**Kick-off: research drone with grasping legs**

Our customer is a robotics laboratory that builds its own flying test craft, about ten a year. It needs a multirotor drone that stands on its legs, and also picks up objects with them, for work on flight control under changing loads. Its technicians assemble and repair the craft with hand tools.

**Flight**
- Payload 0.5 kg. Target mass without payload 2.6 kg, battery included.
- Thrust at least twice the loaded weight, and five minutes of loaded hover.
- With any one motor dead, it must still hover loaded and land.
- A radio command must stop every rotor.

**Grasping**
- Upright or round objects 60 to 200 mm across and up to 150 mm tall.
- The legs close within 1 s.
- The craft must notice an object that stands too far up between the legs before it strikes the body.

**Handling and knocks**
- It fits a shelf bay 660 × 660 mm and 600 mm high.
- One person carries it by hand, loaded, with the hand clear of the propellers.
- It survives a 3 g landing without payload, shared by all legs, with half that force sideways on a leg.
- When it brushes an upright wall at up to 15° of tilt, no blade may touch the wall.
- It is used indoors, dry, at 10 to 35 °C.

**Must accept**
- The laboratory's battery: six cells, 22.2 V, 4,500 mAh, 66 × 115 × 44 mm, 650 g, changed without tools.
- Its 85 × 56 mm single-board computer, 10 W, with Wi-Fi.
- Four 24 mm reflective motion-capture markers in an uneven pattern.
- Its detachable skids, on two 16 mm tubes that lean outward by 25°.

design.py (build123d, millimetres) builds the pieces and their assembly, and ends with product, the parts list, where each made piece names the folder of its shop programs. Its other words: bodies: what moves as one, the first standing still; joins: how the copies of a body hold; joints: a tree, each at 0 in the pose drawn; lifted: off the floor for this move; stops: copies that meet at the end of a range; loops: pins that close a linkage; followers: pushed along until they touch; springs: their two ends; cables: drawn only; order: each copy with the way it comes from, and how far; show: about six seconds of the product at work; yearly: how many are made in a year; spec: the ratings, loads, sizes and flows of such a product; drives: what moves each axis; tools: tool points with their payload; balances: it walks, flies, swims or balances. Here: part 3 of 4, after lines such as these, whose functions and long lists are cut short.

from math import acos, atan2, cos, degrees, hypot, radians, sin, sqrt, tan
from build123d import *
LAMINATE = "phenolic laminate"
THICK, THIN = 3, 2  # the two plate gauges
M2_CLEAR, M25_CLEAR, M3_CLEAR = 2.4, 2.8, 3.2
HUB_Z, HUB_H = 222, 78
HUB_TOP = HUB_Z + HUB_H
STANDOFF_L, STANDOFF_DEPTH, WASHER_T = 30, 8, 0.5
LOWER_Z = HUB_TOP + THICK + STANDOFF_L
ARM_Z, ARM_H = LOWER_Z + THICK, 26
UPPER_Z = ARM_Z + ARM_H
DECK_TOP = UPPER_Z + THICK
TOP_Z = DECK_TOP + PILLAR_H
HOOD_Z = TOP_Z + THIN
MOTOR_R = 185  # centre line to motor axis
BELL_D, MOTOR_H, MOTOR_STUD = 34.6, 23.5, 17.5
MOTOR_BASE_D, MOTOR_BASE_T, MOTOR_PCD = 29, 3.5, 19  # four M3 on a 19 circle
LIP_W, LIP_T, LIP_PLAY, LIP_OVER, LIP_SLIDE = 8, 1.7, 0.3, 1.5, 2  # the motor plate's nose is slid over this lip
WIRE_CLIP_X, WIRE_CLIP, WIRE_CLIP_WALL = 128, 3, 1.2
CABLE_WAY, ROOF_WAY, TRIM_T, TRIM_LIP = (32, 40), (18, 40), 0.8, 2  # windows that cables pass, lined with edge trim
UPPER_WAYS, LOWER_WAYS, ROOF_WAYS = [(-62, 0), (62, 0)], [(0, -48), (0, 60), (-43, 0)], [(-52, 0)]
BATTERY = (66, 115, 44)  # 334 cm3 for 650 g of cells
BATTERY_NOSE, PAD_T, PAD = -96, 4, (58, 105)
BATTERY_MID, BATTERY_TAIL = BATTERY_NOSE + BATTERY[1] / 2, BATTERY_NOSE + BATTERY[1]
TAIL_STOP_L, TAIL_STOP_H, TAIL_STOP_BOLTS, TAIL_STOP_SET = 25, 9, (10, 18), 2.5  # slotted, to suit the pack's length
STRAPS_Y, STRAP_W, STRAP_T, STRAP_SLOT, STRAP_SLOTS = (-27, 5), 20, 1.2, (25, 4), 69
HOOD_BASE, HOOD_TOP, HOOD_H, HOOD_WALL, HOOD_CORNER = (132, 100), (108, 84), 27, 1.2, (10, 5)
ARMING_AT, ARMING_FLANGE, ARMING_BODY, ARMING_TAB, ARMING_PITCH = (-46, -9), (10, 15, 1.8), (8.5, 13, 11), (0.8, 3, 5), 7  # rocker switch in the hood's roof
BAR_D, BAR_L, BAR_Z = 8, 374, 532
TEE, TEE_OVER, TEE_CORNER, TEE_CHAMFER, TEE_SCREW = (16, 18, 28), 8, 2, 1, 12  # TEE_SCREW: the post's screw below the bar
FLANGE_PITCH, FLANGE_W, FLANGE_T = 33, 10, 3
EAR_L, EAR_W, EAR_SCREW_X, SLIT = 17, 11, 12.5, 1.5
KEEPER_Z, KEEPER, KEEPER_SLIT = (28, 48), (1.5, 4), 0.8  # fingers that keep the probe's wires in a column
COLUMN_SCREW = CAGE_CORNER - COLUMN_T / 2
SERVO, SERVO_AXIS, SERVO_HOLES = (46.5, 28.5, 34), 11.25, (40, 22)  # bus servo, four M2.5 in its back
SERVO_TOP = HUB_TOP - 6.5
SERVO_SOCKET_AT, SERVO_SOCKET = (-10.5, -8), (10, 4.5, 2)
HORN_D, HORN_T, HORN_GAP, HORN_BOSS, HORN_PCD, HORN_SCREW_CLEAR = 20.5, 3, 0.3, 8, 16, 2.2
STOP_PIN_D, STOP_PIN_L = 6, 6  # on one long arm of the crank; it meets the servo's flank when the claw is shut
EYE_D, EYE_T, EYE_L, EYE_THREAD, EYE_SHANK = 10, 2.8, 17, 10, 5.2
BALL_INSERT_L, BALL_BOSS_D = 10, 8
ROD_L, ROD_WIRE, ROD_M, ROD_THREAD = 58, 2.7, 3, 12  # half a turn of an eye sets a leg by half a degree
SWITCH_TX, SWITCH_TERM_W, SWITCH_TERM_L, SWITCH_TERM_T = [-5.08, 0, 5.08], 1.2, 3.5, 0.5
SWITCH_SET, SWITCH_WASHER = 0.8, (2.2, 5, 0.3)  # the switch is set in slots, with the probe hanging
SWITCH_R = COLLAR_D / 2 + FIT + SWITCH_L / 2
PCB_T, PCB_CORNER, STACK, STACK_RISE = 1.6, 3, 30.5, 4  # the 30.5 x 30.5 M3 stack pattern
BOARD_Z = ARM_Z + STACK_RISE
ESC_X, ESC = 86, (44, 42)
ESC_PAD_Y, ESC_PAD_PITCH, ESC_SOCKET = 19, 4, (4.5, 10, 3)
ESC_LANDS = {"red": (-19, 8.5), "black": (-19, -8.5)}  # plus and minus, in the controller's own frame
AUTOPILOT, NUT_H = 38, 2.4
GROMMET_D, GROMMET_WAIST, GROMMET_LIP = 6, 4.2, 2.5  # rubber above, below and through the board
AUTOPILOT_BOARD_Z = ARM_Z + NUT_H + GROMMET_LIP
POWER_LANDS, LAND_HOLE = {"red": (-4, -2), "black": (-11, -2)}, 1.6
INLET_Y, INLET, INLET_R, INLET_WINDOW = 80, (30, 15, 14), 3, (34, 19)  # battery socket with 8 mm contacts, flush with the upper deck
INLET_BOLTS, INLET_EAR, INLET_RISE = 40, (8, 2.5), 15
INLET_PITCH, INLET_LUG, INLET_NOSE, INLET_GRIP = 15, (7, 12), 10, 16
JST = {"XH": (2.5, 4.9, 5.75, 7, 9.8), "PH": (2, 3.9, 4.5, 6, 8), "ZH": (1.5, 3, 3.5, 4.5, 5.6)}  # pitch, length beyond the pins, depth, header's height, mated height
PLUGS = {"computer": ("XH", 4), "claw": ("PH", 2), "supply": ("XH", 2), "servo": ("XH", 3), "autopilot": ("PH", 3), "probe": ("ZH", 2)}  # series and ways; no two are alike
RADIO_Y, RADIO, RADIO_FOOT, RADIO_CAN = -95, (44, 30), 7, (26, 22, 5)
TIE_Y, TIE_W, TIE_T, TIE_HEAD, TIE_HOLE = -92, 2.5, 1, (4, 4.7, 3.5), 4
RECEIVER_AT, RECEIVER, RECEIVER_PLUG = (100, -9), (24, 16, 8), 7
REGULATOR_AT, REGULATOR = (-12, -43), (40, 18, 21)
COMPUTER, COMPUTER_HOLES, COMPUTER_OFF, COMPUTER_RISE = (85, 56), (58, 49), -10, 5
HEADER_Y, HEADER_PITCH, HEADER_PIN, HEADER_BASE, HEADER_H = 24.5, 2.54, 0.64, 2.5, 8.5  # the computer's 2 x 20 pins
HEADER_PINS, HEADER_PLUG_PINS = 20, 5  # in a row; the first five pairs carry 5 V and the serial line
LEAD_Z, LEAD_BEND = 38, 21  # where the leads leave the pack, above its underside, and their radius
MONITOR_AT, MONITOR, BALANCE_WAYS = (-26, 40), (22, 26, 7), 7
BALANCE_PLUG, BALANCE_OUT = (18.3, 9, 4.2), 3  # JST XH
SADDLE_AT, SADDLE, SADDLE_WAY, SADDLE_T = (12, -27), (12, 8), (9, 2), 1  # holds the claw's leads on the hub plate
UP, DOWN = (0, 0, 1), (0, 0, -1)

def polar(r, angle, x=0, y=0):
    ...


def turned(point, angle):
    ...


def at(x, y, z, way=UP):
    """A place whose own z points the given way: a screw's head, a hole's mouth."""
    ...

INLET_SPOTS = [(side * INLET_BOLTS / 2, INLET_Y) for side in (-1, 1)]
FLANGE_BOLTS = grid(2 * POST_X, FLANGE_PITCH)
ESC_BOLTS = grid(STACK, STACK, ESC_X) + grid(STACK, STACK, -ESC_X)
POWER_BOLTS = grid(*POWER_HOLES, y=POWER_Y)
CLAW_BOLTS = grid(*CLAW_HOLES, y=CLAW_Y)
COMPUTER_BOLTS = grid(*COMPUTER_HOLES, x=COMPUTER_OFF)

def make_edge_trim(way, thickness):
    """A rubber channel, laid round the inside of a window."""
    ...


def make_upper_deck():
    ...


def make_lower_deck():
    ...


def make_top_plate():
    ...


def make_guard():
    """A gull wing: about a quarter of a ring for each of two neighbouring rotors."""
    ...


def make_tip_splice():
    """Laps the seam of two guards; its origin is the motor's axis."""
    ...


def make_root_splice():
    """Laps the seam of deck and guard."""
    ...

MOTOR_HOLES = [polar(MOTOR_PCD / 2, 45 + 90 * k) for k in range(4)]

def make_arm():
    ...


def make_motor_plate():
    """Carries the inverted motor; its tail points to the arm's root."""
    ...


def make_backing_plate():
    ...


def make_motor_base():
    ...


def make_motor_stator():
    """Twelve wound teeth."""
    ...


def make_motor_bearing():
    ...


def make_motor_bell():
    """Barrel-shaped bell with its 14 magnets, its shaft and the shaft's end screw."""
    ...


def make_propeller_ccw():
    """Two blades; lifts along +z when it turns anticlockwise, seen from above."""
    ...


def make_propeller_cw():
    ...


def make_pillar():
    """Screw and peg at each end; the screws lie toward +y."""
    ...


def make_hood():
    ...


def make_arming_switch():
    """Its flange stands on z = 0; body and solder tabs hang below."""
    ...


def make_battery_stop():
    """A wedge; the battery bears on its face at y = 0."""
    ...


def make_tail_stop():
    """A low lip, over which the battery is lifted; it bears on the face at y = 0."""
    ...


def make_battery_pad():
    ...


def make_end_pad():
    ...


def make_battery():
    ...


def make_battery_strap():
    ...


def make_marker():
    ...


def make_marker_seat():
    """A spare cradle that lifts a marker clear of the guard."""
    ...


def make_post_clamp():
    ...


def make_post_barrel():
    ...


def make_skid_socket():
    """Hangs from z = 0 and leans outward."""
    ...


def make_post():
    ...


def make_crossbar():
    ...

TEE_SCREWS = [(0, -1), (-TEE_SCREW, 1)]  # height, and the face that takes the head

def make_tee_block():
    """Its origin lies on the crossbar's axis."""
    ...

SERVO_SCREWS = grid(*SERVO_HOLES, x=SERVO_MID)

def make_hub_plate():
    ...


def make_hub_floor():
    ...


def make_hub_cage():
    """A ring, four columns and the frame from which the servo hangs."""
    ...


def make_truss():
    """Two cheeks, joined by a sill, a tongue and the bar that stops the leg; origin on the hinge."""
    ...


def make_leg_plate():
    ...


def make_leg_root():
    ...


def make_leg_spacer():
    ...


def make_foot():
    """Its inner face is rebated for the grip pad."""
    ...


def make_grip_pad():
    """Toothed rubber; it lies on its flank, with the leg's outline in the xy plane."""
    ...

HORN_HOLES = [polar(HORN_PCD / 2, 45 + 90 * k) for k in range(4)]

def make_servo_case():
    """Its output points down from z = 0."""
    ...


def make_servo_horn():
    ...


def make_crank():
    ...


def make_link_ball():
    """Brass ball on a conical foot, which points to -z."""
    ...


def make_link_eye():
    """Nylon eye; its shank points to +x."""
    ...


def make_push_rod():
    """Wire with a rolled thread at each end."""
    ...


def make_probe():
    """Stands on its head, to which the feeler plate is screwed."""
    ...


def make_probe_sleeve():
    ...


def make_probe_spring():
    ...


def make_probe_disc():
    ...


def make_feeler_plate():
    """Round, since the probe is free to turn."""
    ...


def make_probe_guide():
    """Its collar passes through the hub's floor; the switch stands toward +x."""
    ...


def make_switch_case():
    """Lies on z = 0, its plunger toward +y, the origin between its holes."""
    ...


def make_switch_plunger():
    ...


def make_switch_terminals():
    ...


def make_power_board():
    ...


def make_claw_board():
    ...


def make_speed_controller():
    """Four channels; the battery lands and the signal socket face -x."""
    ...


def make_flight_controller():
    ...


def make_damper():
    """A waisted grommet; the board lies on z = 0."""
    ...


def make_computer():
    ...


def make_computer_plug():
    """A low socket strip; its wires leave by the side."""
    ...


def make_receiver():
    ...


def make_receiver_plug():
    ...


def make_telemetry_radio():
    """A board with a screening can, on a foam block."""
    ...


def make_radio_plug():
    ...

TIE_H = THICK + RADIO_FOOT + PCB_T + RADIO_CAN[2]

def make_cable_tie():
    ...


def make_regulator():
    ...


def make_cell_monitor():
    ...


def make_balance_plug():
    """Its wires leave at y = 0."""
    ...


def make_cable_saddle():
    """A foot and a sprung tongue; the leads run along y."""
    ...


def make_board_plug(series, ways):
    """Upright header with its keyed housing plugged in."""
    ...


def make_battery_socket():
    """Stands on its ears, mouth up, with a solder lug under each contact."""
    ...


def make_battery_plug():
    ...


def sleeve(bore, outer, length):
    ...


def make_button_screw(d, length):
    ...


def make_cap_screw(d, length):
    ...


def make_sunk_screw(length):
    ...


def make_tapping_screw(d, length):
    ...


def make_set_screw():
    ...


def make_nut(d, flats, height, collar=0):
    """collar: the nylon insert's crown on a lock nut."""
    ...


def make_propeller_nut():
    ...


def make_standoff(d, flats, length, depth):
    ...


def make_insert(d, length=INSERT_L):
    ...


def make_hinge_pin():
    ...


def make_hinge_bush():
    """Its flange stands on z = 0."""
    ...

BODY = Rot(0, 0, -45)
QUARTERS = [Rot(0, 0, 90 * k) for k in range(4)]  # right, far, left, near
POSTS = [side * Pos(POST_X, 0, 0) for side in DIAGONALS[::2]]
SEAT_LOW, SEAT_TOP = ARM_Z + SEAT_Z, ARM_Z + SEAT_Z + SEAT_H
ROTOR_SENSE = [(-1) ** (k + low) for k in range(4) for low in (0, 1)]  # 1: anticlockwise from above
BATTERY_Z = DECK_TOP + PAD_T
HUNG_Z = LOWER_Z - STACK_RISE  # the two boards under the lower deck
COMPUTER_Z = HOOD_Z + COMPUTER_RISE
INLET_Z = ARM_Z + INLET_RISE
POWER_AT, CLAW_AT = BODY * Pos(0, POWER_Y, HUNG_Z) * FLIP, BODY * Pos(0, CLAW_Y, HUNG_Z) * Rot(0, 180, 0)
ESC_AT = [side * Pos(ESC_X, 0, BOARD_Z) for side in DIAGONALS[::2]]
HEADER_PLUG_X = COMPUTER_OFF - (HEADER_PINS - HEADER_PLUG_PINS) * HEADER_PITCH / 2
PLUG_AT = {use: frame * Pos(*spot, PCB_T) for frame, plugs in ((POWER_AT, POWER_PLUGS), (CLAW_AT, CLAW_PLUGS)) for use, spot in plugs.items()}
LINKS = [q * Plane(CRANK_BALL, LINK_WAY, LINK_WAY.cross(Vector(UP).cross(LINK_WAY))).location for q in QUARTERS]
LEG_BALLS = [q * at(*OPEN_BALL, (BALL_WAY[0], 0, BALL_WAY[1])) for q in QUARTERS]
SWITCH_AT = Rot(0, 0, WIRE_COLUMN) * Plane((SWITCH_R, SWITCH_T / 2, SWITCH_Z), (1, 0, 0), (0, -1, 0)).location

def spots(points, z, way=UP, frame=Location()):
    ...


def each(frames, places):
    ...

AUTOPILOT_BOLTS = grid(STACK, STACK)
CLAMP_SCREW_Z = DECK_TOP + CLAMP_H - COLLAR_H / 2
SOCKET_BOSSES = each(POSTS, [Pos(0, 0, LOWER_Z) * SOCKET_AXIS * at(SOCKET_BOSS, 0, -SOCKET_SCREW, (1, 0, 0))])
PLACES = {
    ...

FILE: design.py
    "Clamp insert": each(POSTS, [at(EAR_SCREW_X, -EAR_W / 2, CLAMP_SCREW_Z, (0, -1, 0))]),
    "Clamp screw": each(POSTS, [at(EAR_SCREW_X, EAR_W / 2, CLAMP_SCREW_Z, (0, 1, 0))]),
    "Skid socket": each(POSTS, [Pos(0, 0, LOWER_Z)]),
    "Socket insert": SOCKET_BOSSES,
    "Socket screw": SOCKET_BOSSES,
    "Flange screw": spots(FLANGE_BOLTS, ARM_Z, UP, BODY) + spots(FLANGE_BOLTS, DECK_TOP + FLANGE_T, UP, BODY),
    "Flange nut": spots(FLANGE_BOLTS, LOWER_Z - FLANGE_T, DOWN, BODY) + spots(FLANGE_BOLTS, UPPER_Z, DOWN, BODY),
    "Tee block": each(POSTS, [Pos(0, 0, BAR_Z)]),
    "Tee screw": each(POSTS, [at(0, side * TEE[1] / 2, BAR_Z + z, (0, side, 0)) for z, side in TEE_SCREWS]),
    "Crossbar": [BODY * Pos(0, 0, BAR_Z)],
    # electronics
    "Speed controller": ESC_AT,
    "Flight controller": [BODY * Pos(0, 0, AUTOPILOT_BOARD_Z)],
    "Power board": [POWER_AT],
    "Outlet plug": [PLUG_AT["computer"]],
    "Claw outlet plug": [PLUG_AT["claw"]],
    "Power board screw": spots(POWER_BOLTS, ARM_Z, UP, BODY),
    "Power board spacer": spots(POWER_BOLTS, LOWER_Z, DOWN, BODY),
    "Power board nut": spots(POWER_BOLTS, HUNG_Z - PCB_T, DOWN, BODY),
    "Battery socket": [BODY * Pos(0, INLET_Y, INLET_Z)],
    "Battery plug": [BODY * Pos(0, INLET_Y, INLET_Z + INLET[2])],
    "Inlet spacer": spots(INLET_SPOTS, ARM_Z, UP, BODY),
    "Inlet screw": spots(INLET_SPOTS, INLET_Z + INLET_EAR[1], UP, BODY),
    "Inlet nut": spots(INLET_SPOTS, LOWER_Z, DOWN, BODY),
    "Stack screw": spots(ESC_BOLTS, LOWER_Z, DOWN, BODY),
    "Stack spacer": spots(ESC_BOLTS, ARM_Z, UP, BODY),
    "Stack nut": spots(ESC_BOLTS, BOARD_Z + PCB_T, UP, BODY),
    "Damper screw": spots(AUTOPILOT_BOLTS, LOWER_Z, DOWN, BODY),
    "Stud nut": spots(AUTOPILOT_BOLTS, ARM_Z, UP, BODY),
    "Damper": spots(AUTOPILOT_BOLTS, AUTOPILOT_BOARD_Z, UP, BODY),
    "Damper nut": spots(AUTOPILOT_BOLTS, AUTOPILOT_BOARD_Z + PCB_T + GROMMET_LIP, UP, BODY),
    "Claw board": [CLAW_AT],
    "Servo plug": [PLUG_AT["servo"]],
    "Serial plug": [PLUG_AT["autopilot"]],
    "Inlet plug": [PLUG_AT["supply"]],
    "Probe plug": [PLUG_AT["probe"]],
    "Claw board screw": spots(CLAW_BOLTS, HUNG_Z - PCB_T, DOWN, BODY),
    "Claw board spacer": spots(CLAW_BOLTS, LOWER_Z, DOWN, BODY),
    "Claw board nut": spots(CLAW_BOLTS, ARM_Z, UP, BODY),
    "Computer": [BODY * Pos(0, 0, COMPUTER_Z)],
    "Computer plug": [BODY * Pos(HEADER_PLUG_X, HEADER_Y, COMPUTER_Z + PCB_T + HEADER_BASE)],
    "Computer spacer": spots(COMPUTER_BOLTS, HOOD_Z, UP, BODY),
    "Computer screw": spots(COMPUTER_BOLTS, COMPUTER_Z + PCB_T, UP, BODY),
    "Computer nut": spots(COMPUTER_BOLTS, TOP_Z, DOWN, BODY),
    "Cell monitor": [BODY * Pos(*MONITOR_AT, DECK_TOP)],
    "Balance plug": [BODY * Pos(MONITOR_AT[0], MONITOR_AT[1] + MONITOR[1] / 2 + BALANCE_OUT, DECK_TOP + MONITOR[2] / 2)],
    "Receiver": [BODY * Pos(*RECEIVER_AT, DECK_TOP)],
    "Receiver plug": [BODY * Pos(RECEIVER_AT[0] - RECEIVER[0] / 2, RECEIVER_AT[1], DECK_TOP)],
    "Telemetry radio": [BODY * Pos(0, RADIO_Y, ARM_Z)],
    "Radio plug": [BODY * Pos(RADIO[0] / 2 - 3.5, RADIO_Y, ARM_Z + RADIO_FOOT + PCB_T)],
    "Cable tie": [BODY * Pos(0, TIE_Y, LOWER_Z + TIE_H / 2)],
    "Regulator": [BODY * Pos(*REGULATOR_AT, HUB_TOP + THICK)],
}


def placed(name, shape):
    return [place * shape for place in PLACES[name]]


if __name__ == "__main__":
    insert, lock_nut, washer, spacer = make_insert(3), make_nut(3, 5.5, 2.4, 1.6), sleeve(M3_CLEAR, 7, WASHER_T), sleeve(M3_CLEAR, 6, STACK_RISE)
    m3x6, m3x8, m3x10, m3x12, m3x14, m3x18, m3x25 = (make_button_screw(3, length) for length in (6, 8, 10, 12, 14, 18, 25))
    m2x5, sunk, small_screw, trim = make_cap_screw(2, 5), make_sunk_screw(8), make_tapping_screw(2.2, 8), make_edge_trim(CABLE_WAY, THICK)
    assembly = Compound(children=[
        *placed("Lower deck", make_lower_deck()),  # Lower deck
        *placed("Upper deck", make_upper_deck()),  # Upper deck
        *placed("Deck trim", trim),  # Deck trim
        *placed("Deck washer", washer),  # Deck washer
        *placed("Wave washer", washer),  # Wave washer
        *placed("Claw bolt", make_cap_screw(3, 40)),  # Claw bolt
        *placed("Guard", make_guard()),  # Guard
        *placed("Tip splice", make_tip_splice()),  # Tip splice
        *placed("Root splice", make_root_splice()),  # Root splice
        *placed("Splice screw", m3x12),  # Splice screw
        *placed("Splice nut", lock_nut),  # Splice nut
        *placed("Marker", make_marker()),  # Marker
        *placed("Marker seat", make_marker_seat()),  # Marker seat
        *placed("Arm", make_arm()),  # Arm
        *placed("Arm insert", insert),  # Arm insert
        *placed("Root insert", insert),  # Root insert
        *placed("Root screw", m3x8),  # Root screw
        *placed("Motor plate", make_motor_plate()),  # Motor plate
        *placed("Tail screw", m3x8),  # Tail screw
        *placed("Backing plate", make_backing_plate()),  # Backing plate
        *placed("Motor base", make_motor_base()),  # Motor base
        *placed("Motor stator", make_motor_stator()),  # Motor stator
        *placed("Motor bell", make_motor_bell()),  # Motor bell
        *placed("Motor bearing", make_motor_bearing()),  # Motor bearing
        *placed("Motor washer", washer),  # Motor washer
        *placed("Upper motor screw", m3x8),  # Upper motor screw
        *placed("Motor screw", m3x6),  # Motor screw
        *placed("Propeller CCW", make_propeller_ccw()),  # Propeller CCW
        *placed("Propeller CW", make_propeller_cw()),  # Propeller CW
        *placed("Propeller nut", make_propeller_nut()),  # Propeller nut
        *placed("Pillar", make_pillar()),  # Pillar
        *placed("Pillar insert", insert),  # Pillar insert
        *placed("Pillar foot screw", sunk),  # Pillar foot screw
        *placed("Top plate screw", m3x6),  # Top plate screw
        *placed("Top plate", make_top_plate()),  # Top plate
        *placed("Roof trim", make_edge_trim(ROOF_WAY, THIN)),  # Roof trim
        *placed("Hood", make_hood()),  # Hood
        *placed("Hood insert", insert),  # Hood insert
        *placed("Hood screw", m3x6),  # Hood screw
        *placed("Arming switch", make_arming_switch()),  # Arming switch
        *placed("Battery", make_battery()),  # Battery
        *placed("Battery pad", make_battery_pad()),  # Battery pad
        *placed("End pad", make_end_pad()),  # End pad
        *placed("Battery strap", make_battery_strap()),  # Battery strap
        *placed("Battery stop", make_battery_stop()),  # Battery stop
        *placed("Tail stop", make_tail_stop()),  # Tail stop
        *placed("Stop screw", m3x12),  # Stop screw
        *placed("Stop nut", lock_nut),  # Stop nut
        *placed("Post", make_post()),  # Post
        *placed("Post barrel", make_post_barrel()),  # Post barrel
        *placed("Barrel bolt", make_cap_screw(3, 25)),  # Barrel bolt
        *placed("Barrel nut", lock_nut),  # Barrel nut
        *placed("Post clamp", make_post_clamp()),  # Post clamp
        *placed("Clamp insert", insert),  # Clamp insert
        *placed("Clamp screw", make_cap_screw(3, 10)),  # Clamp screw
        *placed("Skid socket", make_skid_socket()),  # Skid socket
        *placed("Socket insert", insert),  # Socket insert
        *placed("Socket screw", make_cap_screw(3, 8)),  # Socket screw
        *placed("Flange screw", m3x12),  # Flange screw
        *placed("Flange nut", lock_nut),  # Flange nut
        *placed("Tee block", make_tee_block()),  # Tee block
        *placed("Tee screw", make_sunk_screw(TEE[1])),  # Tee screw
        *placed("Crossbar", make_crossbar()),  # Crossbar
        *placed("Speed controller", make_speed_controller()),  # Speed controller
        *placed("Flight controller", make_flight_controller()),  # Flight controller
        *placed("Power board", make_power_board()),  # Power board
        *placed("Outlet plug", make_board_plug(*PLUGS["computer"])),  # Outlet plug
        *placed("Claw outlet plug", make_board_plug(*PLUGS["claw"])),  # Claw outlet plug
        *placed("Power board screw", m3x14),  # Power board screw
        *placed("Power board spacer", spacer),  # Power board spacer
        *placed("Power board nut", lock_nut),  # Power board nut
        *placed("Battery socket", make_battery_socket()),  # Battery socket
        *placed("Battery plug", make_battery_plug()),  # Battery plug
        *placed("Inlet spacer", sleeve(M3_CLEAR, 6, INLET_RISE)),  # Inlet spacer
        *placed("Inlet screw", m3x25),  # Inlet screw
        *placed("Inlet nut", lock_nut),  # Inlet nut
        *placed("Stack screw", m3x14),  # Stack screw
        *placed("Stack spacer", spacer),  # Stack spacer
        *placed("Stud nut", make_nut(3, 5.5, NUT_H)),  # Stud nut
        *placed("Damper", make_damper()),  # Damper
        *placed("Damper screw", m3x18),  # Damper screw
        *placed("Damper nut", lock_nut),  # Damper nut
        *placed("Stack nut", lock_nut),  # Stack nut
        *placed("Claw board", make_claw_board()),  # Claw board
        *placed("Servo plug", make_board_plug(*PLUGS["servo"])),  # Servo plug
        *placed("Serial plug", make_board_plug(*PLUGS["autopilot"])),  # Serial plug
        *placed("Inlet plug", make_board_plug(*PLUGS["supply"])),  # Inlet plug
        *placed("Probe plug", make_board_plug(*PLUGS["probe"])),  # Probe plug
        *placed("Claw board screw", m3x14),  # Claw board screw
        *placed("Claw board spacer", spacer),  # Claw board spacer
        *placed("Claw board nut", lock_nut),  # Claw board nut
        *placed("Computer", make_computer()),  # Computer
        *placed("Computer plug", make_computer_plug()),  # Computer plug
        *placed("Computer spacer", sleeve(2.7, 5, COMPUTER_RISE)),  # Computer spacer
        *placed("Computer screw", make_button_screw(2.5, 12)),  # Computer screw
        *placed("Computer nut", make_nut(2.5, 5, 2, 0.75)),  # Computer nut
        *placed("Cell monitor", make_cell_monitor()),  # Cell monitor
        *placed("Balance plug", make_balance_plug()),  # Balance plug
        *placed("Receiver", make_receiver()),  # Receiver
        *placed("Receiver plug", make_receiver_plug()),  # Receiver plug
        *placed("Telemetry radio", make_telemetry_radio()),  # Telemetry radio
        *placed("Radio plug", make_radio_plug()),  # Radio plug
        *placed("Cable tie", make_cable_tie()),  # Cable tie
        *placed("Regulator", make_regulator()),  # Regulator
        *placed("Hub cage", make_hub_cage()),  # Hub cage
        *placed("Cage insert", insert),  # Cage insert
        *placed("Hub plate", make_hub_plate()),  # Hub plate
        *placed("Hub trim", trim),  # Hub trim
        *placed("Cable saddle", make_cable_saddle()),  # Cable saddle
        *placed("Column screw", sunk),  # Column screw
        *placed("Tongue screw", sunk),  # Tongue screw
        *placed("Hub floor", make_hub_floor()),  # Hub floor
        *placed("Floor screw", m3x6),  # Floor screw
        *placed("Standoff", make_standoff(3, 5.5, STANDOFF_L, STANDOFF_DEPTH)),  # Standoff
        *placed("Standoff screw", m3x8),  # Standoff screw
        *placed("Truss", make_truss()),  # Truss
        *placed("Truss insert", insert),  # Truss insert
        *placed("Hinge bush", make_hinge_bush()),  # Hinge bush
        *placed("Leg plate", make_leg_plate()),  # Leg plate
        *placed("Leg root", make_leg_root()),  # Leg root
        *placed("Leg spacer", make_leg_spacer()),  # Leg spacer
        *placed("Foot", make_foot()),  # Foot
        *placed("Grip pad", make_grip_pad()),  # Grip pad
        *placed("Leg screw", small_screw),  # Leg screw
        *placed("Foot screw", make_tapping_screw(2.9, 9.5)),  # Foot screw
        *placed("Hinge pin", make_hinge_pin()),  # Hinge pin
        *placed("Pin insert", insert),  # Pin insert
        *placed("Pin set screw", make_set_screw()),  # Pin set screw
        *placed("Ball insert", make_insert(3, BALL_INSERT_L)),  # Ball insert
        *placed("Servo case", make_servo_case()),  # Servo case
        *placed("Servo horn", make_servo_horn()),  # Servo horn
        *placed("Servo screw", make_cap_screw(2.5, 8)),  # Servo screw
        *placed("Crank", make_crank()),  # Crank
        *placed("Crank screw", m2x5),  # Crank screw
        *placed("Stop pin", sleeve(M3_CLEAR, STOP_PIN_D, STOP_PIN_L)),  # Stop pin
        *placed("Stop pin screw", m3x10),  # Stop pin screw
        *placed("Link ball", make_link_ball()),  # Link ball
        *placed("Link eye", make_link_eye()),  # Link eye
        *placed("Link screw", m3x12),  # Link screw
        *placed("Push rod", make_push_rod()),  # Push rod
        *placed("Rod nut", make_nut(ROD_M, 5.5, 1.5)),  # Rod nut
        *placed("Probe", make_probe()),  # Probe
        *placed("Probe sleeve", make_probe_sleeve()),  # Probe sleeve

        *placed("Probe spring", make_probe_spring()),  # Probe spring
        *placed("Probe disc", make_probe_disc()),  # Probe disc
        *placed("Probe screw", m2x5),  # Probe screw
        *placed("Feeler plate", make_feeler_plate()),  # Feeler plate
        *placed("Feeler screw", m3x8),  # Feeler screw
        *placed("Probe guide", make_probe_guide()),  # Probe guide
        *placed("Guide screw", small_screw),  # Guide screw
        *placed("Switch case", make_switch_case()),  # Switch case
        *placed("Switch plunger", make_switch_plunger()),  # Switch plunger
        *placed("Switch terminals", make_switch_terminals()),  # Switch terminals
        *placed("Switch washer", sleeve(*SWITCH_WASHER)),  # Switch washer
        *placed("Switch screw", make_cap_screw(2, 12)),  # Switch screw
        *placed("Switch nut", make_nut(2, 4, 1.6, 0.6)),  # Switch nut
    ])


# ---------------------------------------------------------------- the product

def copies(*names):
    return [f"{name}-{n + 1}" for name in names for n in range(len(PLACES[name]))]


def share(k, parts, *names):
    """Share k of each piece's copies, dealt into so many parts: one arm's, one leg's, one rotor's."""
    return [copy for name in names for copy in copies(name)[k * len(PLACES[name]) // parts:(k + 1) * len(PLACES[name]) // parts]]


def place_of(copy):
    name, _, n = copy.rpartition("-")
    return PLACES[name][int(n) - 1]


def point(frame, *xyz):
    return [round(v, 3) for v in (frame * Pos(*xyz)).position]


def heading(frame, *xyz):
    return [round(v, 4) for v in (Rot(frame.orientation) * Pos(*xyz)).position]


def put(names, way=UP, travel=40):
    return [{"put": list(names), "from": list(way), "travel": travel}]


def axial(names, travel=15):
    """Steps for screws, nuts and inserts, each of which comes in along its own axis."""
    ways = {}
    for copy in names:
        ways.setdefault(tuple(v + 0 for v in heading(place_of(copy), *UP)), []).append(copy)
    return [step for way, some in ways.items() for step in put(some, way, travel)]


def fetch(name, drop, k, travel):
    """It comes in along arm k and is then raised into its place."""
    return [{"put": [name], "path": [[0, 0, -drop], heading(QUARTERS[k], travel, 0, 0)]}]


def group(name, *steps):
    return [{"group": name, "steps": [step for some in steps for step in some]}]


def first(*names):
    return [{"put": list(names)}]


def motor_unit(n):
    return share(n, 8, "Motor base", "Motor stator", "Motor bell", "Motor bearing")


def finger_steps(k):
    """One leg, pinned into its truss, with its link on it."""
    mine = lambda *names: share(k, 4, *names)
    across, along, ball = heading(QUARTERS[k], 0, 1, 0), heading(LINKS[k], 1, 0, 0), heading(LEG_BALLS[k], *UP)
    near, far = mine("Leg plate")
    screws = mine("Leg screw", "Foot screw")
    return [
        *group(f"leg {k + 1}", first(near), put(mine("Leg root", "Leg spacer", "Foot"), across, 25), axial(screws[::2]), put([far], across, 25), axial(screws[1::2]),
               axial(mine("Pin insert", "Ball insert")), put(mine("Grip pad"), heading(QUARTERS[k], -1, 0, 0), 10)),
        *group(f"link {k + 1}", first(f"Push rod-{k + 1}"), put([f"Rod nut-{k + 1}"], [-v for v in along], 15), put([f"Rod nut-{k + 5}"], along, 15),
               put([f"Link eye-{k + 1}", f"Link ball-{k + 1}"], [-v for v in along], 15), put([f"Link eye-{k + 5}", f"Link ball-{k + 5}"], along, 15)),
        *group(f"finger {k + 1}", first(*mine("Truss")), axial(mine("Truss insert")), axial(mine("Hinge bush"), 8),
               put([f"@leg {k + 1}"], heading(QUARTERS[k] * Rot(0, 56, 0), 1, 0, 0), 60), put(mine("Hinge pin"), across, 45), axial(mine("Pin set screw")),
               [{"put": [f"@link {k + 1}"], "path": [[2 * v for v in ball], heading(QUARTERS[k], -70, 0, 0)]}], axial([f"Link screw-{k + 5}"])),
    ]


def arm_steps(k):
    """One arm with its two motors; the inverted one is screwed to its plate first, whose nose then slides under the lip."""
    mine = lambda *names: share(k, 4, *names)
    return [
        *group(f"lower motor {k + 1}", first(*mine("Motor plate")), put(motor_unit(2 * k + 1), DOWN, 20), axial(mine("Motor screw"))),
        *group(f"arm {k + 1}", first(*mine("Arm")), axial(mine("Arm insert", "Root insert")), put(motor_unit(2 * k), UP, 20),
               put(mine("Backing plate"), DOWN, 25), axial(mine("Motor washer"), 25), axial(mine("Upper motor screw"), 25),
               [{"put": [f"@lower motor {k + 1}"], "path": [heading(QUARTERS[k], -LIP_SLIDE, 0, 0), [0, 0, -20]]}], axial(mine("Tail screw"))),
    ]


TAIL = heading(BODY, 0, 1, 0)
PROPELLERS = [f"Propeller {'CCW' if sense > 0 else 'CW'}-{n // 2 + 1}" for n, sense in enumerate(ROTOR_SENSE)]
ROTORS = [f"{side} {level} rotor" for side in ("right", "far", "left", "near") for level in ("upper", "lower")]

ORDER = [
    *group("servo", first("Servo case-1", "Servo horn-1"), put(["Crank-1"], DOWN, 10), axial(copies("Crank screw")), axial(copies("Stop pin")), axial(copies("Stop pin screw"))),
    *group("hub top", first("Hub plate-1"), put(copies("Standoff", "Hub trim", "Cable saddle"), UP, 10), axial(copies("Standoff screw"))),
    *group("probe unit", first("Probe guide-1"), put(["Probe sleeve-1"], DOWN, 20), put(["Probe spring-1"], DOWN, 45), put(["Probe-1"], DOWN, 50),
           put(copies("Switch case", "Switch plunger", "Switch terminals"), heading(SWITCH_AT, *UP), 20), axial(copies("Switch washer"), 8), axial(copies("Switch screw")), axial(copies("Switch nut"), 8),
           axial(copies("Probe disc")), axial(copies("Probe screw"))),
    *group("hub bottom", first("Hub floor-1"), put(["@probe unit"], UP, 70), axial(copies("Guide screw"))),
    *[step for k in range(4) for step in finger_steps(k) + arm_steps(k)],
    *[step for k in range(4) for step in group(f"pillar {k + 1}", first(f"Pillar-{k + 1}"), axial([f"Pillar insert-{k + 1}", f"Pillar insert-{k + 5}"]))],
    *group("power unit", first("Power board-1"), put(copies("Outlet plug", "Claw outlet plug"), DOWN, 10)),
    *group("claw unit", first("Claw board-1"), put(copies("Servo plug", "Serial plug", "Inlet plug", "Probe plug"), DOWN, 10)),
    *group("lower frame", first("Lower deck-1"), put(copies("Deck trim")[:len(LOWER_WAYS)], UP, 10), put(copies("Skid socket"), DOWN, 10), axial(copies("Socket insert")), axial(copies("Socket screw")),
           axial(share(0, 2, "Flange screw")), axial(share(0, 2, "Flange nut")), axial(copies("Stack screw", "Damper screw"), 20), axial(copies("Stack spacer", "Stud nut"), 20),
           put(copies("Speed controller"), UP, 15), put(copies("Flight controller", "Damper"), UP, 15), axial(copies("Stack nut", "Damper nut")),
           axial(copies("Inlet spacer")), put(["Battery socket-1"], UP, 20), axial(copies("Inlet screw"), 30), axial(copies("Inlet nut")),
           axial(copies("Power board screw")), axial(copies("Power board spacer")), put(["@power unit"], DOWN, 15), axial(copies("Power board nut")),
           axial(copies("Claw board spacer")), put(["@claw unit"], DOWN, 15), axial(copies("Claw board screw")), axial(copies("Claw board nut")),
           put(copies("Telemetry radio", "Radio plug"), UP, 15), [{"put": ["Cable tie-1"], "in_place": "tied"}],
           *[put([f"@arm {k + 1}"], heading(QUARTERS[k], 1, 0, 0), 50) + axial(share(k, 4, "Root screw")) for k in range(4)]),
    *group("upper frame", first("Upper deck-1"), *[put([f"@pillar {k + 1}"], UP, 15) for k in range(4)],
           put(copies("Deck trim")[len(LOWER_WAYS):], UP, 10), put(copies("Battery stop", "Tail stop", "Post clamp", "Battery pad", "Cell monitor"), UP, 15), put(copies("Receiver", "Receiver plug"), UP, 15),
           axial(copies("Clamp insert")), axial(copies("Pillar foot screw", "Stop screw")), axial(copies("Stop nut")), axial(share(1, 2, "Flange screw")), axial(share(1, 2, "Flange nut")),
           *[put([guard], UP, 10) for guard in copies("Guard")], put(copies("Root splice", "Tip splice"), UP, 10), axial(copies("Splice screw")), axial(copies("Splice nut"))),
    *[step for n in (1, 2) for step in group(f"post {n}", first(f"Post barrel-{n}"), put([f"Post-{n}"], UP, 30), axial([f"Barrel bolt-{n}"], 35), axial([f"Barrel nut-{n}"]))],
    *group("handle", first("Crossbar-1"), *[put([f"Tee block-{n + 1}"], heading(post, 1, 0, 0), 70) for n, post in enumerate(POSTS)], axial(copies("Tee screw")[::2], 25)),
    *group("cover", first("Hood-1"), axial(copies("Hood insert")), put(["Arming switch-1"], UP, 20)),
    *group("roof", first("Top plate-1"), put(copies("Roof trim"), UP, 10), axial(copies("Computer spacer")), put(["Computer-1"], UP, 10), axial(copies("Computer screw")), axial(copies("Computer nut")),
           put(["Computer plug-1"], UP, 10), put(["@cover"], UP, 40), axial(copies("Hood screw"))),
    *group("pack", first("Battery-1"), put(["End pad-1"], [-v for v in TAIL], 10)),
    *first("Hub cage-1"), *axial(copies("Cage insert")), *put(["@servo"], DOWN, 80), *axial(copies("Servo screw")),
    *put(["@hub top"], UP, 10), *axial(copies("Column screw")),
    *[step for k in range(4) for step in fetch(f"@finger {k + 1}", 3, k, 100) + axial(share(k, 4, "Tongue screw")) + axial([f"Link screw-{k + 1}"], 40)],
    *put(["@hub bottom"], DOWN, 40), *axial(copies("Floor screw")), *put(["Feeler plate-1"], DOWN, 40), *axial(copies("Feeler screw")), *put(["Regulator-1"], UP, 30),
    *put(["@lower frame"], UP, 60), *put(["@post 1"], UP, 10), *put(["@post 2"], UP, 10), *put(["@upper frame"], UP, 180),
    *axial(copies("Deck washer")), *axial(copies("Wave washer")), *axial(copies("Claw bolt"), 45), *axial(copies("Clamp screw")),
    *put(["@roof"], UP, 20), *axial(copies("Top plate screw")), *put(copies("Marker", "Marker seat"), UP, 20), *put(["@handle"], UP, 20), *axial(copies("Tee screw")[1::2], 25),
    *put(PROPELLERS[::2], UP, 20), *axial(copies("Propeller nut")[::2]),
    *[step for k in range(4) for copy in (PROPELLERS[2 * k + 1], f"Propeller nut-{2 * k + 2}") for step in fetch(copy, 20, k, 220)],
    {"put": ["@pack"], "path": [[0, 0, TAIL_STOP_H - PAD_T + 1], [220 * v for v in TAIL]]}, {"put": copies("Battery strap"), "in_place": "wound"},
    *put(["Balance plug-1"], TAIL, 10), *put(["Battery plug-1"], UP, 15),
]


def cable(d, colour, frame, *route):
    """A lead on the airframe through the points of its route."""
    ways = [(Vector(b) - Vector(p)).normalized() + (Vector(p) - Vector(a)).normalized() if a != p != b else Vector(b) - Vector(a) for a, p, b in zip(route[:1] + route, route, route[1:] + route[-1:])]
    return {"d": d, "finish": f"{colour} plastic", "through": [["airframe", point(frame, *p), heading(frame, *way.normalized())] for p, way in zip(route, ways)]}


def phase_wires(k):
    """Three wires from each motor of an arm to the nearer speed controller: the upper ones through the arm, the lower ones under it."""
    side, land_z, wires = (-1) ** (k + 1), BOARD_Z + PCB_T + 1.3, []
    for n in (-1, 0, 1):
        y, z = 2.4 * n, ARM_Z + ARM_H / 2 + 1 + 3 * n
        upper_x, upper_y = turned((ESC_X + (n - 1.5) * ESC_PAD_PITCH, -ESC_PAD_Y), 45)
        lower_x, lower_y = turned((ESC_X + (1.5 + n) * ESC_PAD_PITCH, -ESC_PAD_Y), 45)
        upper = [(MOTOR_R - 9, y, SEAT_TOP + 2), (MOTOR_R - 18, y, SEAT_TOP + 1.8), (157, y, ARM_Z + 20.8), (146, y, ARM_Z + 19.5), (120, y, ARM_Z + 18.5), (86, 1, z), (72, 7, z), (67.5, 20, z),
                 (upper_x, 31, (z + land_z) / 2), (upper_x, upper_y, land_z)]
        lower = [(MOTOR_R - 9, y, SEAT_LOW - 2), (167, y, SEAT_LOW - 2.9), (150, y, SEAT_LOW - 3.4), (141, y, ARM_Z - 1.6), (WIRE_CLIP_X - 4, y, ARM_Z - 1.6), (108 + n, 10 + y, ARM_Z - 2.3),
                 (97 + 2 * n, 27 + y, ARM_Z + 2), (lower_x + 6, lower_y - 6, land_z), (lower_x, lower_y, land_z)]
        wires += [cable(2.2, "black", QUARTERS[k], *[(x, side * y, z) for x, y, z in route]) for route in (upper, lower)]
    return wires


def loom(d, colours, *route, spread=(1, 0, 0)):
    """Wires side by side along one route in the body's frame."""
    shifts = [Vector(spread) * (n - (len(colours) - 1) / 2) * (d + 0.1) for n in range(len(colours))]
    return [cable(d, colour, BODY, *[tuple(Vector(p) + shift) for p in route]) for colour, shift in zip(colours, shifts)]


def in_body(frame, *xyz):
    return tuple(point(BODY.inverse() * frame, *xyz))


def plug_top(use):
    return in_body(PLUG_AT[use], 0, 0, JST[PLUGS[use][0]][4])


PAIR, LAND_Z = ("red", "black"), BOARD_Z + PCB_T
AUTOPILOT_EDGE, AUTOPILOT_Z = AUTOPILOT / 2, AUTOPILOT_BOARD_Z + PCB_T + 2
REGULATOR_Z = HUB_TOP + THICK + 3
POLE_X = {"red": INLET_PITCH / 2, "black": -INLET_PITCH / 2}
PACK_WIRE, FEED_WIRE, TAP_WIRE = 6.5, 5.5, 2.3  # 8, 10 and 18 AWG


def pack_leads():
    """Straight from the pack's tail to the plug, on the centre line, and too short to reach a blade."""
    z, plug_z = BATTERY_Z + LEAD_Z, INLET_Z + INLET[2] + INLET_GRIP
    bend = [polar(LEAD_BEND, angle, INLET_Y - LEAD_BEND, z - LEAD_BEND) for angle in (90, 60, 30, 0)]
    return [cable(PACK_WIRE, colour, BODY, *[(x, *spot) for spot in ((BATTERY_TAIL, z), *bend, (INLET_Y, plug_z))]) for colour, x in POLE_X.items()]


def feeds():
    """From the socket's lugs to each controller's own plus and minus land. The left controller is turned half round, so there black runs outside and red inside."""
    lug_y, wires = INLET_Y - INLET_LUG[0] / 2, []
    for side, esc, z in ((1, ESC_AT[0], INLET_Z - 3.2), (-1, ESC_AT[1], INLET_Z - 9)):
        outer = [(9, 60, z), (19, 44, z), (33, 29, 347), (49, 16.5, 348)]
        inner = [(-4, 62, z), (7, 45, z), (22, 29, z + 1), (36, 13, 348), (50, -1, 349.5)]
        for colour, land in ESC_LANDS.items():
            way = outer if side * POLE_X[colour] > 0 else inner
            wires.append(cable(FEED_WIRE, colour, BODY, (POLE_X[colour], lug_y, z), *[(side * x, y, level) for x, y, level in way], in_body(esc, *land, PCB_T + 0.2 + FEED_WIRE / 2)))
    return wires


def taps():
    """From the lugs' ends, through the lower deck, to the power board."""
    wires = []
    for colour, x in POLE_X.items():
        land = in_body(POWER_AT, *POWER_LANDS[colour], 0)
        wires.append(cable(TAP_WIRE, colour, BODY, (x, INLET_Y - 2.5, INLET_Z - INLET_LUG[1]), (x, 72, 336), ((x + land[0]) / 2, 64, 334.5), (land[0], land[1] + 5, 332.4), land))
    return wires


def monitor_wires():
    """The pack's balance lead, the thermistor that is tucked under the rear strap, and the lead to the flight controller."""
    (x, y), z, lead_z, flank = MONITOR_AT, DECK_TOP + MONITOR[2] / 2, BATTERY_Z + LEAD_Z, -BATTERY[0] / 2
    side, plug_y = x - MONITOR[0] / 2, y + MONITOR[1] / 2 + BALANCE_OUT
    return [
        *loom(1.2, ("black",) * (BALANCE_WAYS - 1) + ("red",), (x + 2, BATTERY_TAIL, lead_z), (x + 1, 45, lead_z - 3), (x, 65, lead_z - 14), (x, 71, z + 11), (x, 66, z + 2), (x, plug_y, z)),
        *loom(1.2, ["black"], (side, y - 9, z + 2), (side - 3, y - 12, z + 6), (flank - 4, 22, z + 13), (flank - 0.6, STRAPS_Y[1] + STRAP_W / 2, z + 18)),
        *loom(1.6, ["black"], (side, y - 5, z), (-42, y - 8, z + 1), (-48, 23, z + 2), (-54, 13, z + 1), (-56, 4, UPPER_Z), (-48, -6, AUTOPILOT_Z + 11),
              (-34, -8, AUTOPILOT_Z + 2), (-AUTOPILOT_EDGE, -7, AUTOPILOT_Z)),
    ]


def autopilot_wires():
    edge, z, radio_z = AUTOPILOT_EDGE, AUTOPILOT_Z, ARM_Z + RADIO_FOOT + PCB_T + RADIO_CAN[2] / 2
    receiver_x, receiver_y, receiver_z = *RECEIVER_AT, DECK_TOP + RECEIVER[2] / 2
    esc_x, plug_x = ESC_X + ESC_LANDS["red"][0] - ESC_SOCKET[0] / 2, HEADER_PLUG_X - HEADER_PLUG_PINS * HEADER_PITCH / 2
    plug_z = COMPUTER_Z + PCB_T + HEADER_BASE + HEADER_H - 2
    return [
        *[wire for s in (-1, 1) for wire in loom(0.8, PAIR + ("grey",) * 4 + ("yellow", "white"), (s * edge, 0, z), (s * 42, 0, z - 2), (s * esc_x, 0, LAND_Z + 1), spread=(0, s, 0))],
        *loom(1, PAIR + ("white",), (edge, -7, z), (36, -10, z + 2), (54, -13, z + 11), (67, receiver_y - 1, UPPER_Z + 3),
              (receiver_x - RECEIVER[0] / 2 - RECEIVER_PLUG, receiver_y, receiver_z), spread=(0, 1, 0)),
        *loom(1.2, ["black"], (receiver_x + RECEIVER[0] / 2, receiver_y, receiver_z), (116, receiver_y + 3, receiver_z + 3), (118, receiver_y + 10, receiver_z + 9), (117, receiver_y + 22, receiver_z + 16)),  # the receiver's aerial
        *loom(1.3, ("black", "white", "red", "yellow"), (RADIO[0] / 2, RADIO_Y - 2, radio_z), (34, RADIO_Y - 2, radio_z - 1), (43, RADIO_Y - 1, ARM_Z + 3),
              (38, RADIO_Y + 3, LOWER_Z - 2), (27, -78, LOWER_Z - 2.5), (12, -61, LOWER_Z - 2), (6, -47, ARM_Z), (5, -32, z - 0.5), (5, -edge, z), spread=(0.9, -0.5, 0)),
        *loom(2.6, ["white"], (14, RADIO_Y - RADIO[1] / 2, radio_z - 3.5), (7, -113, radio_z - 4.5), (-1, -114, radio_z - 1.5), (-7, -113, radio_z + 4)),  # the radio's aerial
        *loom(1, ("black",) * 3, (-5, -edge, z), (-5, -31, z - 1), (-3, -47, LOWER_Z + 1), (2, -62, 322), (4, -71, 316), (5.5, -78, 315.5), plug_top("autopilot")),
        *loom(1.6, ["black"], (-edge, 7, z), (-27, 7, z + 3), (-38, 7, z + 10.5), (-56, 10, UPPER_Z - 3), (-63, 11, DECK_TOP + 8), (-55, 9, TOP_Z - 20), (-52, 9, TOP_Z),
              (-50, 14, plug_z - 4), (-44, HEADER_Y - 3.5, plug_z), (plug_x, HEADER_Y - 1.7, plug_z)),
        *loom(1.5, PAIR, plug_top("computer"), (7, 62, 313), (-6, 48, 314), (-24, 22, 321), (-37, -3, 329), (-46, -13, 338), (-56, -14, 351), (-63, -12, DECK_TOP), (-62, -8, DECK_TOP + 18),
              (-56, 10, TOP_Z - 8), (-55, 16, COMPUTER_Z + 1), (-48, HEADER_Y, plug_z - 0.5), (plug_x, HEADER_Y + 0.8, plug_z), spread=(0, 1, 0)),
    ]


def claw_wires():
    (regulator_x, regulator_y), (saddle_x, saddle_y) = REGULATOR_AT, SADDLE_AT
    saddle_z, channel_y, terminal_z = HUB_TOP + THICK + SADDLE_T + SADDLE_WAY[1] / 2, -COLUMN_SCREW, HUB_Z + 0.9
    through = lambda shift: [(saddle_x + shift, saddle_y + side * SADDLE[1] / 2, saddle_z) for side in (-1, 1)]
    terminals = [(-SWITCH_TERM_W / 2, -SWITCH_R - x, terminal_z) for x in SWITCH_TX[:2]]  # common, and normally open: the loop is shut while the probe hangs
    probe = [plug_top("probe"), (6, -106, 316), (6, -95, 312.5), (9, -74, 313), (14, -60, 314), (17, -47, 313), *through(3), (10, -14, 306), (4.5, -10, 302), (3, -14, 296.5), (3, -20, 293.3), (2, -34, 285.5),
             (0, -46, 279), *[(0, channel_y, HUB_Z + z) for z in KEEPER_Z[::-1]], (0, -47, 242), (-1, -39, 235), (-2, -29, 226), (-2.2, -19, terminal_z)]
    return [
        *loom(1.5, PAIR, plug_top("claw"), (-4, 62, 316.5), (8, 50, 318), (24, 22, 324), (31, -6, 323), (29, -28, 315), (20, -41, 307),
              (regulator_x + REGULATOR[0] / 2, regulator_y, REGULATOR_Z), spread=(0.7, 0.7, 0)),
        *loom(2, ("black", "yellow"), (-18, regulator_y - REGULATOR[1] / 2, REGULATOR_Z + 1), (-20, -59, 309.5), (-27, -68, 311), (-28, -78, 309), (-20, -84, 307.5), (-10, -83.5, 310), plug_top("supply"), spread=(0.6, 0, 0.8)),
        *loom(1.5, ("black",) * 3, plug_top("servo"), (-7, -108, 308), (-3, -107, 295), (-1, -104, 285), (-7, -102, 281.5), (-15, -102, 286), (-25, -103, 295), (-32, -102, 307),
              (-33, -95, 317), (-30, -83, 320), (-21, -72, 321), (-6, -68, 318), (8, -62, 314), (13, -49, 312), (12, -38, 307), *through(-1.5), (4, -17, 305.8), (0, -14, 301),
              (*turned(SERVO_SOCKET_AT, 45), SERVO_TOP + SERVO_SOCKET[2])),
        *[cable(1, "black", BODY, *[(x + shift, y, z) for x, y, z in probe], end) for shift, end in zip((-0.55, 0.55), terminals)],
    ]


def arming_wires():
    """From the switch in the hood's roof, past the battery, to the flight controller."""
    x, y, z = *ARMING_AT, HOOD_Z + HOOD_H - ARMING_BODY[2] - ARMING_TAB[2]
    route = [(-49, -11, HOOD_Z - 1), (-52, -12.5, TOP_Z - 26), (-52, -13, DECK_TOP - 1), (-47, -12.5, UPPER_Z - 8), (-32, -11.5, AUTOPILOT_Z + 3), (-AUTOPILOT_EDGE, -9.2, AUTOPILOT_Z)]
    return [cable(1, "black", BODY, (x, y + side * ARMING_PITCH / 2, z), *[(a, b + 0.55 * side, c) for a, b, c in route]) for side in (-1, 1)]


def made(folder, material, finish, **more):
    return {"folder": folder, "material": material, "finish": finish, **more}


def routed(folder, finish="#3c4042 plastic"):
    return made(folder, LAMINATE, finish)


def printed(folder):
    return made(folder, "PA12", "#34363c plastic")


def bought(name, material, finish, grams, **more):
    return {"bought": name, "material": material, "finish": finish, "grams": grams, **more}


def standard(name, *uses, **more):
    return {use: {"bought": name, **more} for use in uses}


def plug(use, finish, grams):
    series, ways = PLUGS[use]
    return bought(f"JST {series} header with keyed plug, {ways} ways, {JST_AMPS[series]} A", "pa6", finish, grams)


def tapped(d, pitch, points, z0, z1):
    return [{"male": False, "d": d, "pitch": pitch, "from": [x, y, z0], "to": [x, y, z1]} for x, y in points]


MOTOR = "brushless outrunner motor 2807, 1300 KV, shaft 5, 25.2 V 38 A"
BUS_SERVO = "bus servo 46.5 x 28.5 x 34, 12 V 2.3 A, 4.1 N m, steel gears 353:1, with 12-bit encoder"
BALL_LINK = "ball link M3, 7 mm ball with foot, bore 3"
MICROSWITCH = "subminiature microswitch 12.8 x 6.5 x 5.8, 1 A 125 V, PCB"
RC_RECEIVER, TELEMETRY = "radio receiver 2.4 GHz, 5 V, with kill channel", "telemetry radio 2.4 GHz, 5 V, on a foam block"
SPACER, TRIM = "round spacer M3 x 4, bore 3.2, outside 6, nylon", "edge trim for a 3 mm panel, cut to length"
AUTOPILOT_UNIT = "flight controller with inertial sensor, 25.2 V, eight outputs, on four waisted silicone grommets"
JST_AMPS = {"XH": 3, "PH": 2, "ZH": 1}
PRESSED_INTO = {"Arm insert": "Arm", "Root insert": "Arm", "Truss insert": "Truss", "Hinge bush": "Truss", "Pin insert": "Leg root", "Ball insert": "Leg root"}
LEG_PIECES = ("Leg plate", "Leg root", "Leg spacer", "Foot", "Grip pad", "Leg screw", "Foot screw", "Hinge pin", "Pin insert", "Pin set screw", "Ball insert")

product = {
    "name": "Coaxial eight-rotor research drone with grasping legs",
    "yearly": 10,
    "balances": True,
    "pieces": {
        "Lower deck": routed("lower_deck"),
        "Upper deck": routed("upper_deck"),
        "Top plate": routed("top_plate"),
        "Guard": routed("guard", "#585c5e plastic"),
        "Tip splice": routed("tip_splice", "#585c5e plastic"),
        "Root splice": routed("root_splice", "#585c5e plastic"),
        "Hub plate": routed("hub_plate"),
        "Hub floor": routed("hub_floor"),
        "Leg plate": routed("leg_plate", "#4a5052 plastic"),
        "Feeler plate": routed("feeler_plate"),
        "Post": routed("post", "#4a5052 plastic"),
        "Crossbar": made("crossbar", "aluminium 6061-T6", "black anodised"),
        "Arm": printed("arm"),
        "Pillar": printed("pillar"),
        "Hood": printed("hood"),
        "Battery stop": printed("battery_stop"),
        "Tail stop": printed("tail_stop"),
        "Marker seat": printed("marker_seat"),
        "Post barrel": printed("post_barrel"),
        "Post clamp": printed("post_clamp"),
        "Skid socket": printed("skid_socket"),
        "Hub cage": printed("hub_cage"),
        "Truss": printed("truss"),
        "Leg root": printed("leg_root"),
        "Leg spacer": printed("leg_spacer"),
        "Foot": printed("foot"),
        "Probe guide": printed("probe_guide"),
        "Motor plate": made("motor_plate", "aluminium 6061-T6", "black anodised"),
        "Backing plate": made("backing_plate", "aluminium 6061-T6", "aluminium"),
        "Tee block": made("tee_block", "aluminium 6061-T6", "black anodised"),
        "Crank": made("crank", "stainless steel 304", "stainless steel"),
        "Push rod": made("push_rod", "stainless steel 304", "stainless steel"),
        "Probe": made("probe", "aluminium 7075-T6", "aluminium"),
        "Probe sleeve": made("probe_sleeve", "acetal (POM)", "white plastic"),
        "Probe spring": made("probe_spring", "stainless steel 304", "stainless steel"),
        "Probe disc": made("probe_disc", "aluminium 6061-T6", "aluminium"),
        "Grip pad": made("grip_pad", "rubber NR", "black rubber"),
        "Battery pad": made("battery_pad", "foam", "black foam"),
        "End pad": made("end_pad", "foam", "dark grey foam"),
        "Power board": made("power_board", "FR4", "black plastic"),
        "Claw board": made("claw_board", "FR4", "green plastic"),
        "Motor base": bought(MOTOR, "aluminium 7075", "black anodised", 6, threads=tapped(3, 0.5, MOTOR_HOLES, 0, MOTOR_BASE_T)),
        "Motor stator": bought(MOTOR, "copper on silicon steel", "copper", 21),
        "Motor bearing": bought(MOTOR, "bearing steel", "steel", 1),
        "Motor bell": bought(MOTOR, "aluminium and steel", "black anodised", 21, threads=[{"male": True, "d": 5, "pitch": 0.8, "from": [0, 0, MOTOR_H], "to": [0, 0, MOTOR_H + MOTOR_STUD]}]),
        "Propeller CCW": bought("propeller 7 x 4, two blades, anticlockwise, bore 5", "PC", "#2c3438 plastic", 5),
        "Propeller CW": bought("propeller 7 x 4, two blades, clockwise, bore 5", "PC", "#2c3438 plastic", 5),
        "Servo case": bought(BUS_SERVO, "aluminium and pa6", "black plastic", 79, threads=tapped(2.5, 0.45, SERVO_SCREWS, SERVO[2], SERVO[2] - 5)),
        "Servo horn": bought(BUS_SERVO, "aluminium", "aluminium", 3, threads=tapped(2, 0.4, HORN_HOLES, -HORN_T, -HORN_GAP)),
        "Link ball": bought(BALL_LINK, "brass", "brass", 1.2),
        "Link eye": bought(BALL_LINK, "pa6", "black plastic", 0.4, threads=[{"male": False, "d": ROD_M, "pitch": 0.5, "from": [EYE_L, 0, 0], "to": [EYE_L - EYE_THREAD + 0.5, 0, 0]}]),
        "Switch case": bought(MICROSWITCH, "pbt", "black plastic", 0.45),
        "Switch terminals": bought(MICROSWITCH, "brass", "silver-plated", 0.066),
        "Switch plunger": bought(MICROSWITCH, "pbt", "red plastic", 0.01),
        "Battery": bought("lithium polymer battery pack 6S, 22.2 V 4500 mAh 75C, with balance lead", "lithium polymer cells in shrink wrap", "#566a80 plastic", 650),
        "Cell monitor": bought("cell monitor for 6S packs, 25.2 V, with thermistor, buzzer and serial output", "FR4", "black plastic", 5),
        "Balance plug": bought("JST XH plug, 7 ways, on the battery's balance lead", "pa6", "white plastic", 0.5),
        "Battery strap": bought("hook-and-loop battery strap 20 x 300", "fabric", "black fabric", 5, flexible=True),
        "Battery socket": bought("keyed anti-spark socket with two 8 mm contacts and mounting ears, 170 A, 350 A for 10 s", "pa6", "black plastic", 22),
        "Battery plug": bought("keyed anti-spark plug with two 8 mm contacts, on the battery's lead, 170 A, 350 A for 10 s", "pa6", "black plastic", 22),
        "Outlet plug": plug("computer", "black plastic", 0.6),
        "Claw outlet plug": plug("claw", "black plastic", 0.2),
        "Inlet plug": plug("supply", "black plastic", 0.4),
        "Probe plug": plug("probe", "black plastic", 0.1),
        "Servo plug": plug("servo", "white plastic", 0.5),
        "Serial plug": plug("autopilot", "black plastic", 0.3),
        "Computer plug": bought("socket strip 2 x 5, 2.54 mm pitch, 8.5 mm high, with side entry, 3 A", "pbt", "black plastic", 0.8),
        "Speed controller": bought("four-channel brushless speed controller, 25.2 V, 4 x 55 A, with current sensor and 470 uF capacitor", "FR4", "black plastic", 22),
        "Flight controller": bought(AUTOPILOT_UNIT, "FR4", "black plastic", 10),
        "Computer": bought("single-board computer 85 x 56 with Wi-Fi and heat sink, 5 V 10 W", "FR4", "green plastic", 60),
        "Receiver": bought(RC_RECEIVER, "ABS", "black plastic", 4),
        "Receiver plug": bought(RC_RECEIVER, "pa6", "white plastic", 0.5),
        "Arming switch": bought("rocker switch 15 x 10, on-off, snap-in, 3 A", "pa6", "red plastic", 2),
        "Telemetry radio": bought(TELEMETRY, "FR4", "black plastic", 12),
        "Radio plug": bought(TELEMETRY, "pa6", "white plastic", 1),
        "Regulator": bought("step-down regulator, 25.2 V to 12 V 3 A, in an aluminium case", "aluminium", "aluminium", 24),
        "Marker": bought("reflective motion-capture marker 24 mm, self-adhesive", "PS", "#e4e2d8 plastic", 3),
        "Cable tie": bought("cable tie 2.5 x 160, nylon, 80 N", "pa66", "natural white nylon", 0.5, flexible=True),
        "Standoff": bought("hexagon standoff M3 x 30, female-female, 5.5 across flats, brass", "brass", "brass", 5.93,
                           threads=tapped(3, 0.5, [(0, 0)], 0, STANDOFF_DEPTH) + tapped(3, 0.5, [(0, 0)], STANDOFF_L, STANDOFF_L - STANDOFF_DEPTH)),
        "Computer spacer": bought("round spacer M2.5 x 5, bore 2.7, outside 5, nylon", "pa6", "black plastic", 0.08),
        "Stack spacer": bought(SPACER, "pa6", "black plastic", 0.09),
        "Claw board spacer": bought(SPACER, "pa6", "black plastic", 0.09),
        "Power board spacer": bought(SPACER, "pa6", "black plastic", 0.09),
        "Inlet spacer": bought("round spacer M3 x 15, bore 3.2, outside 6, nylon", "pa6", "black plastic", 0.35),
        "Stop pin": bought("aluminium round spacer M3 x 6, plain, outside 6", "aluminium", "aluminium", 0.33),
        "Damper": bought(AUTOPILOT_UNIT, "silicone", "black rubber", 0.1),
        "Deck trim": bought(TRIM, "rubber", "black rubber", 1, flexible=True),
        "Hub trim": bought(TRIM, "rubber", "black rubber", 1, flexible=True),
        "Roof trim": bought("edge trim for a 2 mm panel, cut to length", "rubber", "black rubber", 0.8, flexible=True),
        "Cable saddle": bought("cable saddle 12 x 8, nylon, self-adhesive", "pa66", "black plastic", 0.2),
        "Hinge pin": bought("hardened and ground pin 3 h6 x 36, steel", "bearing steel", "steel", 2),
        "Hinge bush": bought("flanged plain bush 3 x 4.5 x 5, flange 7.5, plastic", "filled pa6 with solid lubricant", "dark grey plastic", 0.09),
        "Propeller nut": bought("flanged lock nut M5 with nylon insert, aluminium", "aluminium 7075", "black anodised", 0.8, threads=tapped(5, 0.8, [(0, 0)], 0, 5)),
        **standard("INSERT M3x4", "Arm insert", "Root insert", "Pillar insert", "Clamp insert", "Socket insert", "Cage insert", "Truss insert", "Pin insert", "Hood insert"),
        **standard("INSERT M3x10", "Ball insert"),
        **standard("ISO7380 M2.5x12", "Computer screw"),
        **standard("ISO7380 M3x6", "Motor screw", "Floor screw", "Top plate screw", "Hood screw"),
        **standard("ISO7380 M3x8", "Standoff screw", "Root screw", "Tail screw", "Upper motor screw", "Feeler screw"),
        **standard("ISO7380 M3x10", "Stop pin screw"),
        **standard("ISO7380 M3x12", "Splice screw", "Stop screw", "Link screw", finish="stainless steel"),
        **standard("ISO7380 M3x12", "Flange screw"),
        **standard("ISO7380 M3x14", "Stack screw", "Power board screw", "Claw board screw"),
        **standard("ISO7380 M3x18", "Damper screw"),
        **standard("ISO7380 M3x25", "Inlet screw"),
        **standard("ISO4762 M3x40", "Claw bolt"),
        **standard("ISO10642 M3x8", "Pillar foot screw", "Column screw", "Tongue screw"),
        **standard("ISO10642 M3x18", "Tee screw", finish="stainless steel"),
        **standard("ISO4762 M2x5", "Crank screw", "Probe screw"),
        **standard("ISO4762 M2x12", "Switch screw"),
        **standard("ISO4762 M2.5x8", "Servo screw"),
        **standard("ISO4762 M3x8", "Socket screw", finish="blackened steel"),
        **standard("ISO4762 M3x10", "Clamp screw"),
        **standard("ISO4762 M3x25", "Barrel bolt", finish="blackened steel"),
        **standard("ISO4026 M3x5", "Pin set screw"),
        **standard("TAPPING 2.2x8", "Leg screw", "Guide screw"),
        **standard("TAPPING 2.9x9.5", "Foot screw", finish="blackened steel"),
        **standard("ISO7089 M2", "Switch washer"),
        **standard("ISO7089 M3", "Deck washer"),
        **standard("DIN137 M3", "Wave washer", "Motor washer"),
        **standard("ISO4035 M3", "Rod nut"),
        **standard("ISO4032 M3", "Stud nut"),
        **standard("ISO10511 M2", "Switch nut"),
        **standard("ISO10511 M2.5", "Computer nut"),
        **standard("ISO10511 M3", "Inlet nut", "Power board nut", "Splice nut", "Stop nut", "Barrel nut", "Flange nut", "Stack nut", "Damper nut", "Claw board nut"),
    },
    "bodies": {
        "airframe": ["Lower deck-1"],
        **{rotor: [f"Motor bell-{n + 1}", PROPELLERS[n], f"Propeller nut-{n + 1}"] for n, rotor in enumerate(ROTORS)},
        "crank": copies("Servo horn", "Crank", "Crank screw", "Stop pin", "Stop pin screw") + share(0, 2, "Link ball", "Link screw"),
        **{f"link {k + 1}": [f"Push rod-{k + 1}", *[f"{name}-{n}" for name in ("Link eye", "Rod nut") for n in (k + 1, k + 5)]] for k in range(4)},
        **{f"leg {k + 1}": share(k, 4, *LEG_PIECES) + share(k + 4, 8, "Link ball", "Link screw") for k in range(4)},
        "probe": copies("Probe", "Probe disc", "Probe screw", "Feeler plate", "Feeler screw"),
        "switch plunger": copies("Switch plunger"),
    },
    # Every screw that goes into an insert, standoff or tapped hole is set with thread locker, which stands in no join
    "joins": [
        # The inserts are knurled, and melted into their holes
        *[[copy, f"{host}-{k + 1}", "press"] for name, host in PRESSED_INTO.items() for k in range(4) for copy in share(k, 4, name)],
        *[[copy, f"Pillar-{n % 4 + 1}", "press"] for n, copy in enumerate(copies("Pillar insert"))],
        *[[copy, host, "press"] for name, host in (("Cage insert", "Hub cage-1"), ("Hood insert", "Hood-1")) for copy in copies(name)],
        *[[f"{a}-{n}", f"{b}-{n}", how] for a, b, how in (("Clamp insert", "Post clamp", "press"), ("Socket insert", "Skid socket", "press"), ("Post clamp", "Post", "clamp")) for n in (1, 2)],
        ["Probe sleeve-1", "Probe guide-1", "press"],
        *[[f"Grip pad-{k + 1}", f"Foot-{k + 1}", "glue"] for k in range(4)],
        # Double-sided foam tape, which peels off for a change
        ["Marker-1", "Hood-1", "glue"], ["Marker-2", "Guard-3", "glue"], ["Marker-3", "Guard-1", "glue"], ["Marker-4", "Tip splice-1", "glue"], ["Marker seat-1", "Tip splice-4", "glue"],
        ["Battery pad-1", "Upper deck-1", "glue"], ["End pad-1", "Battery-1", "glue"], ["Cell monitor-1", "Upper deck-1", "glue"], ["Cable saddle-1", "Hub plate-1", "glue"],
        ["Receiver-1", "Upper deck-1", "glue"], ["Telemetry radio-1", "Lower deck-1", "glue"], ["Regulator-1", "Hub plate-1", "glue"],
        *[[copy, "Power board-1", "solder"] for copy in copies("Outlet plug", "Claw outlet plug")],
        *[[copy, "Claw board-1", "solder"] for copy in copies("Servo plug", "Serial plug", "Inlet plug", "Probe plug")],
        ["Battery plug-1", "Battery socket-1", "press"], ["Balance plug-1", "Cell monitor-1", "press"], ["Computer plug-1", "Computer-1", "press"],  # held by their sprung contacts, and pulled by hand
        ["Arming switch-1", "Hood-1", "press"],  # held by its sprung clips
        ["Cable tie-1", "Telemetry radio-1", "tie"],
        *[[strap, "Battery-1", "tie"] for strap in copies("Battery strap")],  # drawn through their buckles and closed by hook and loop
    ],
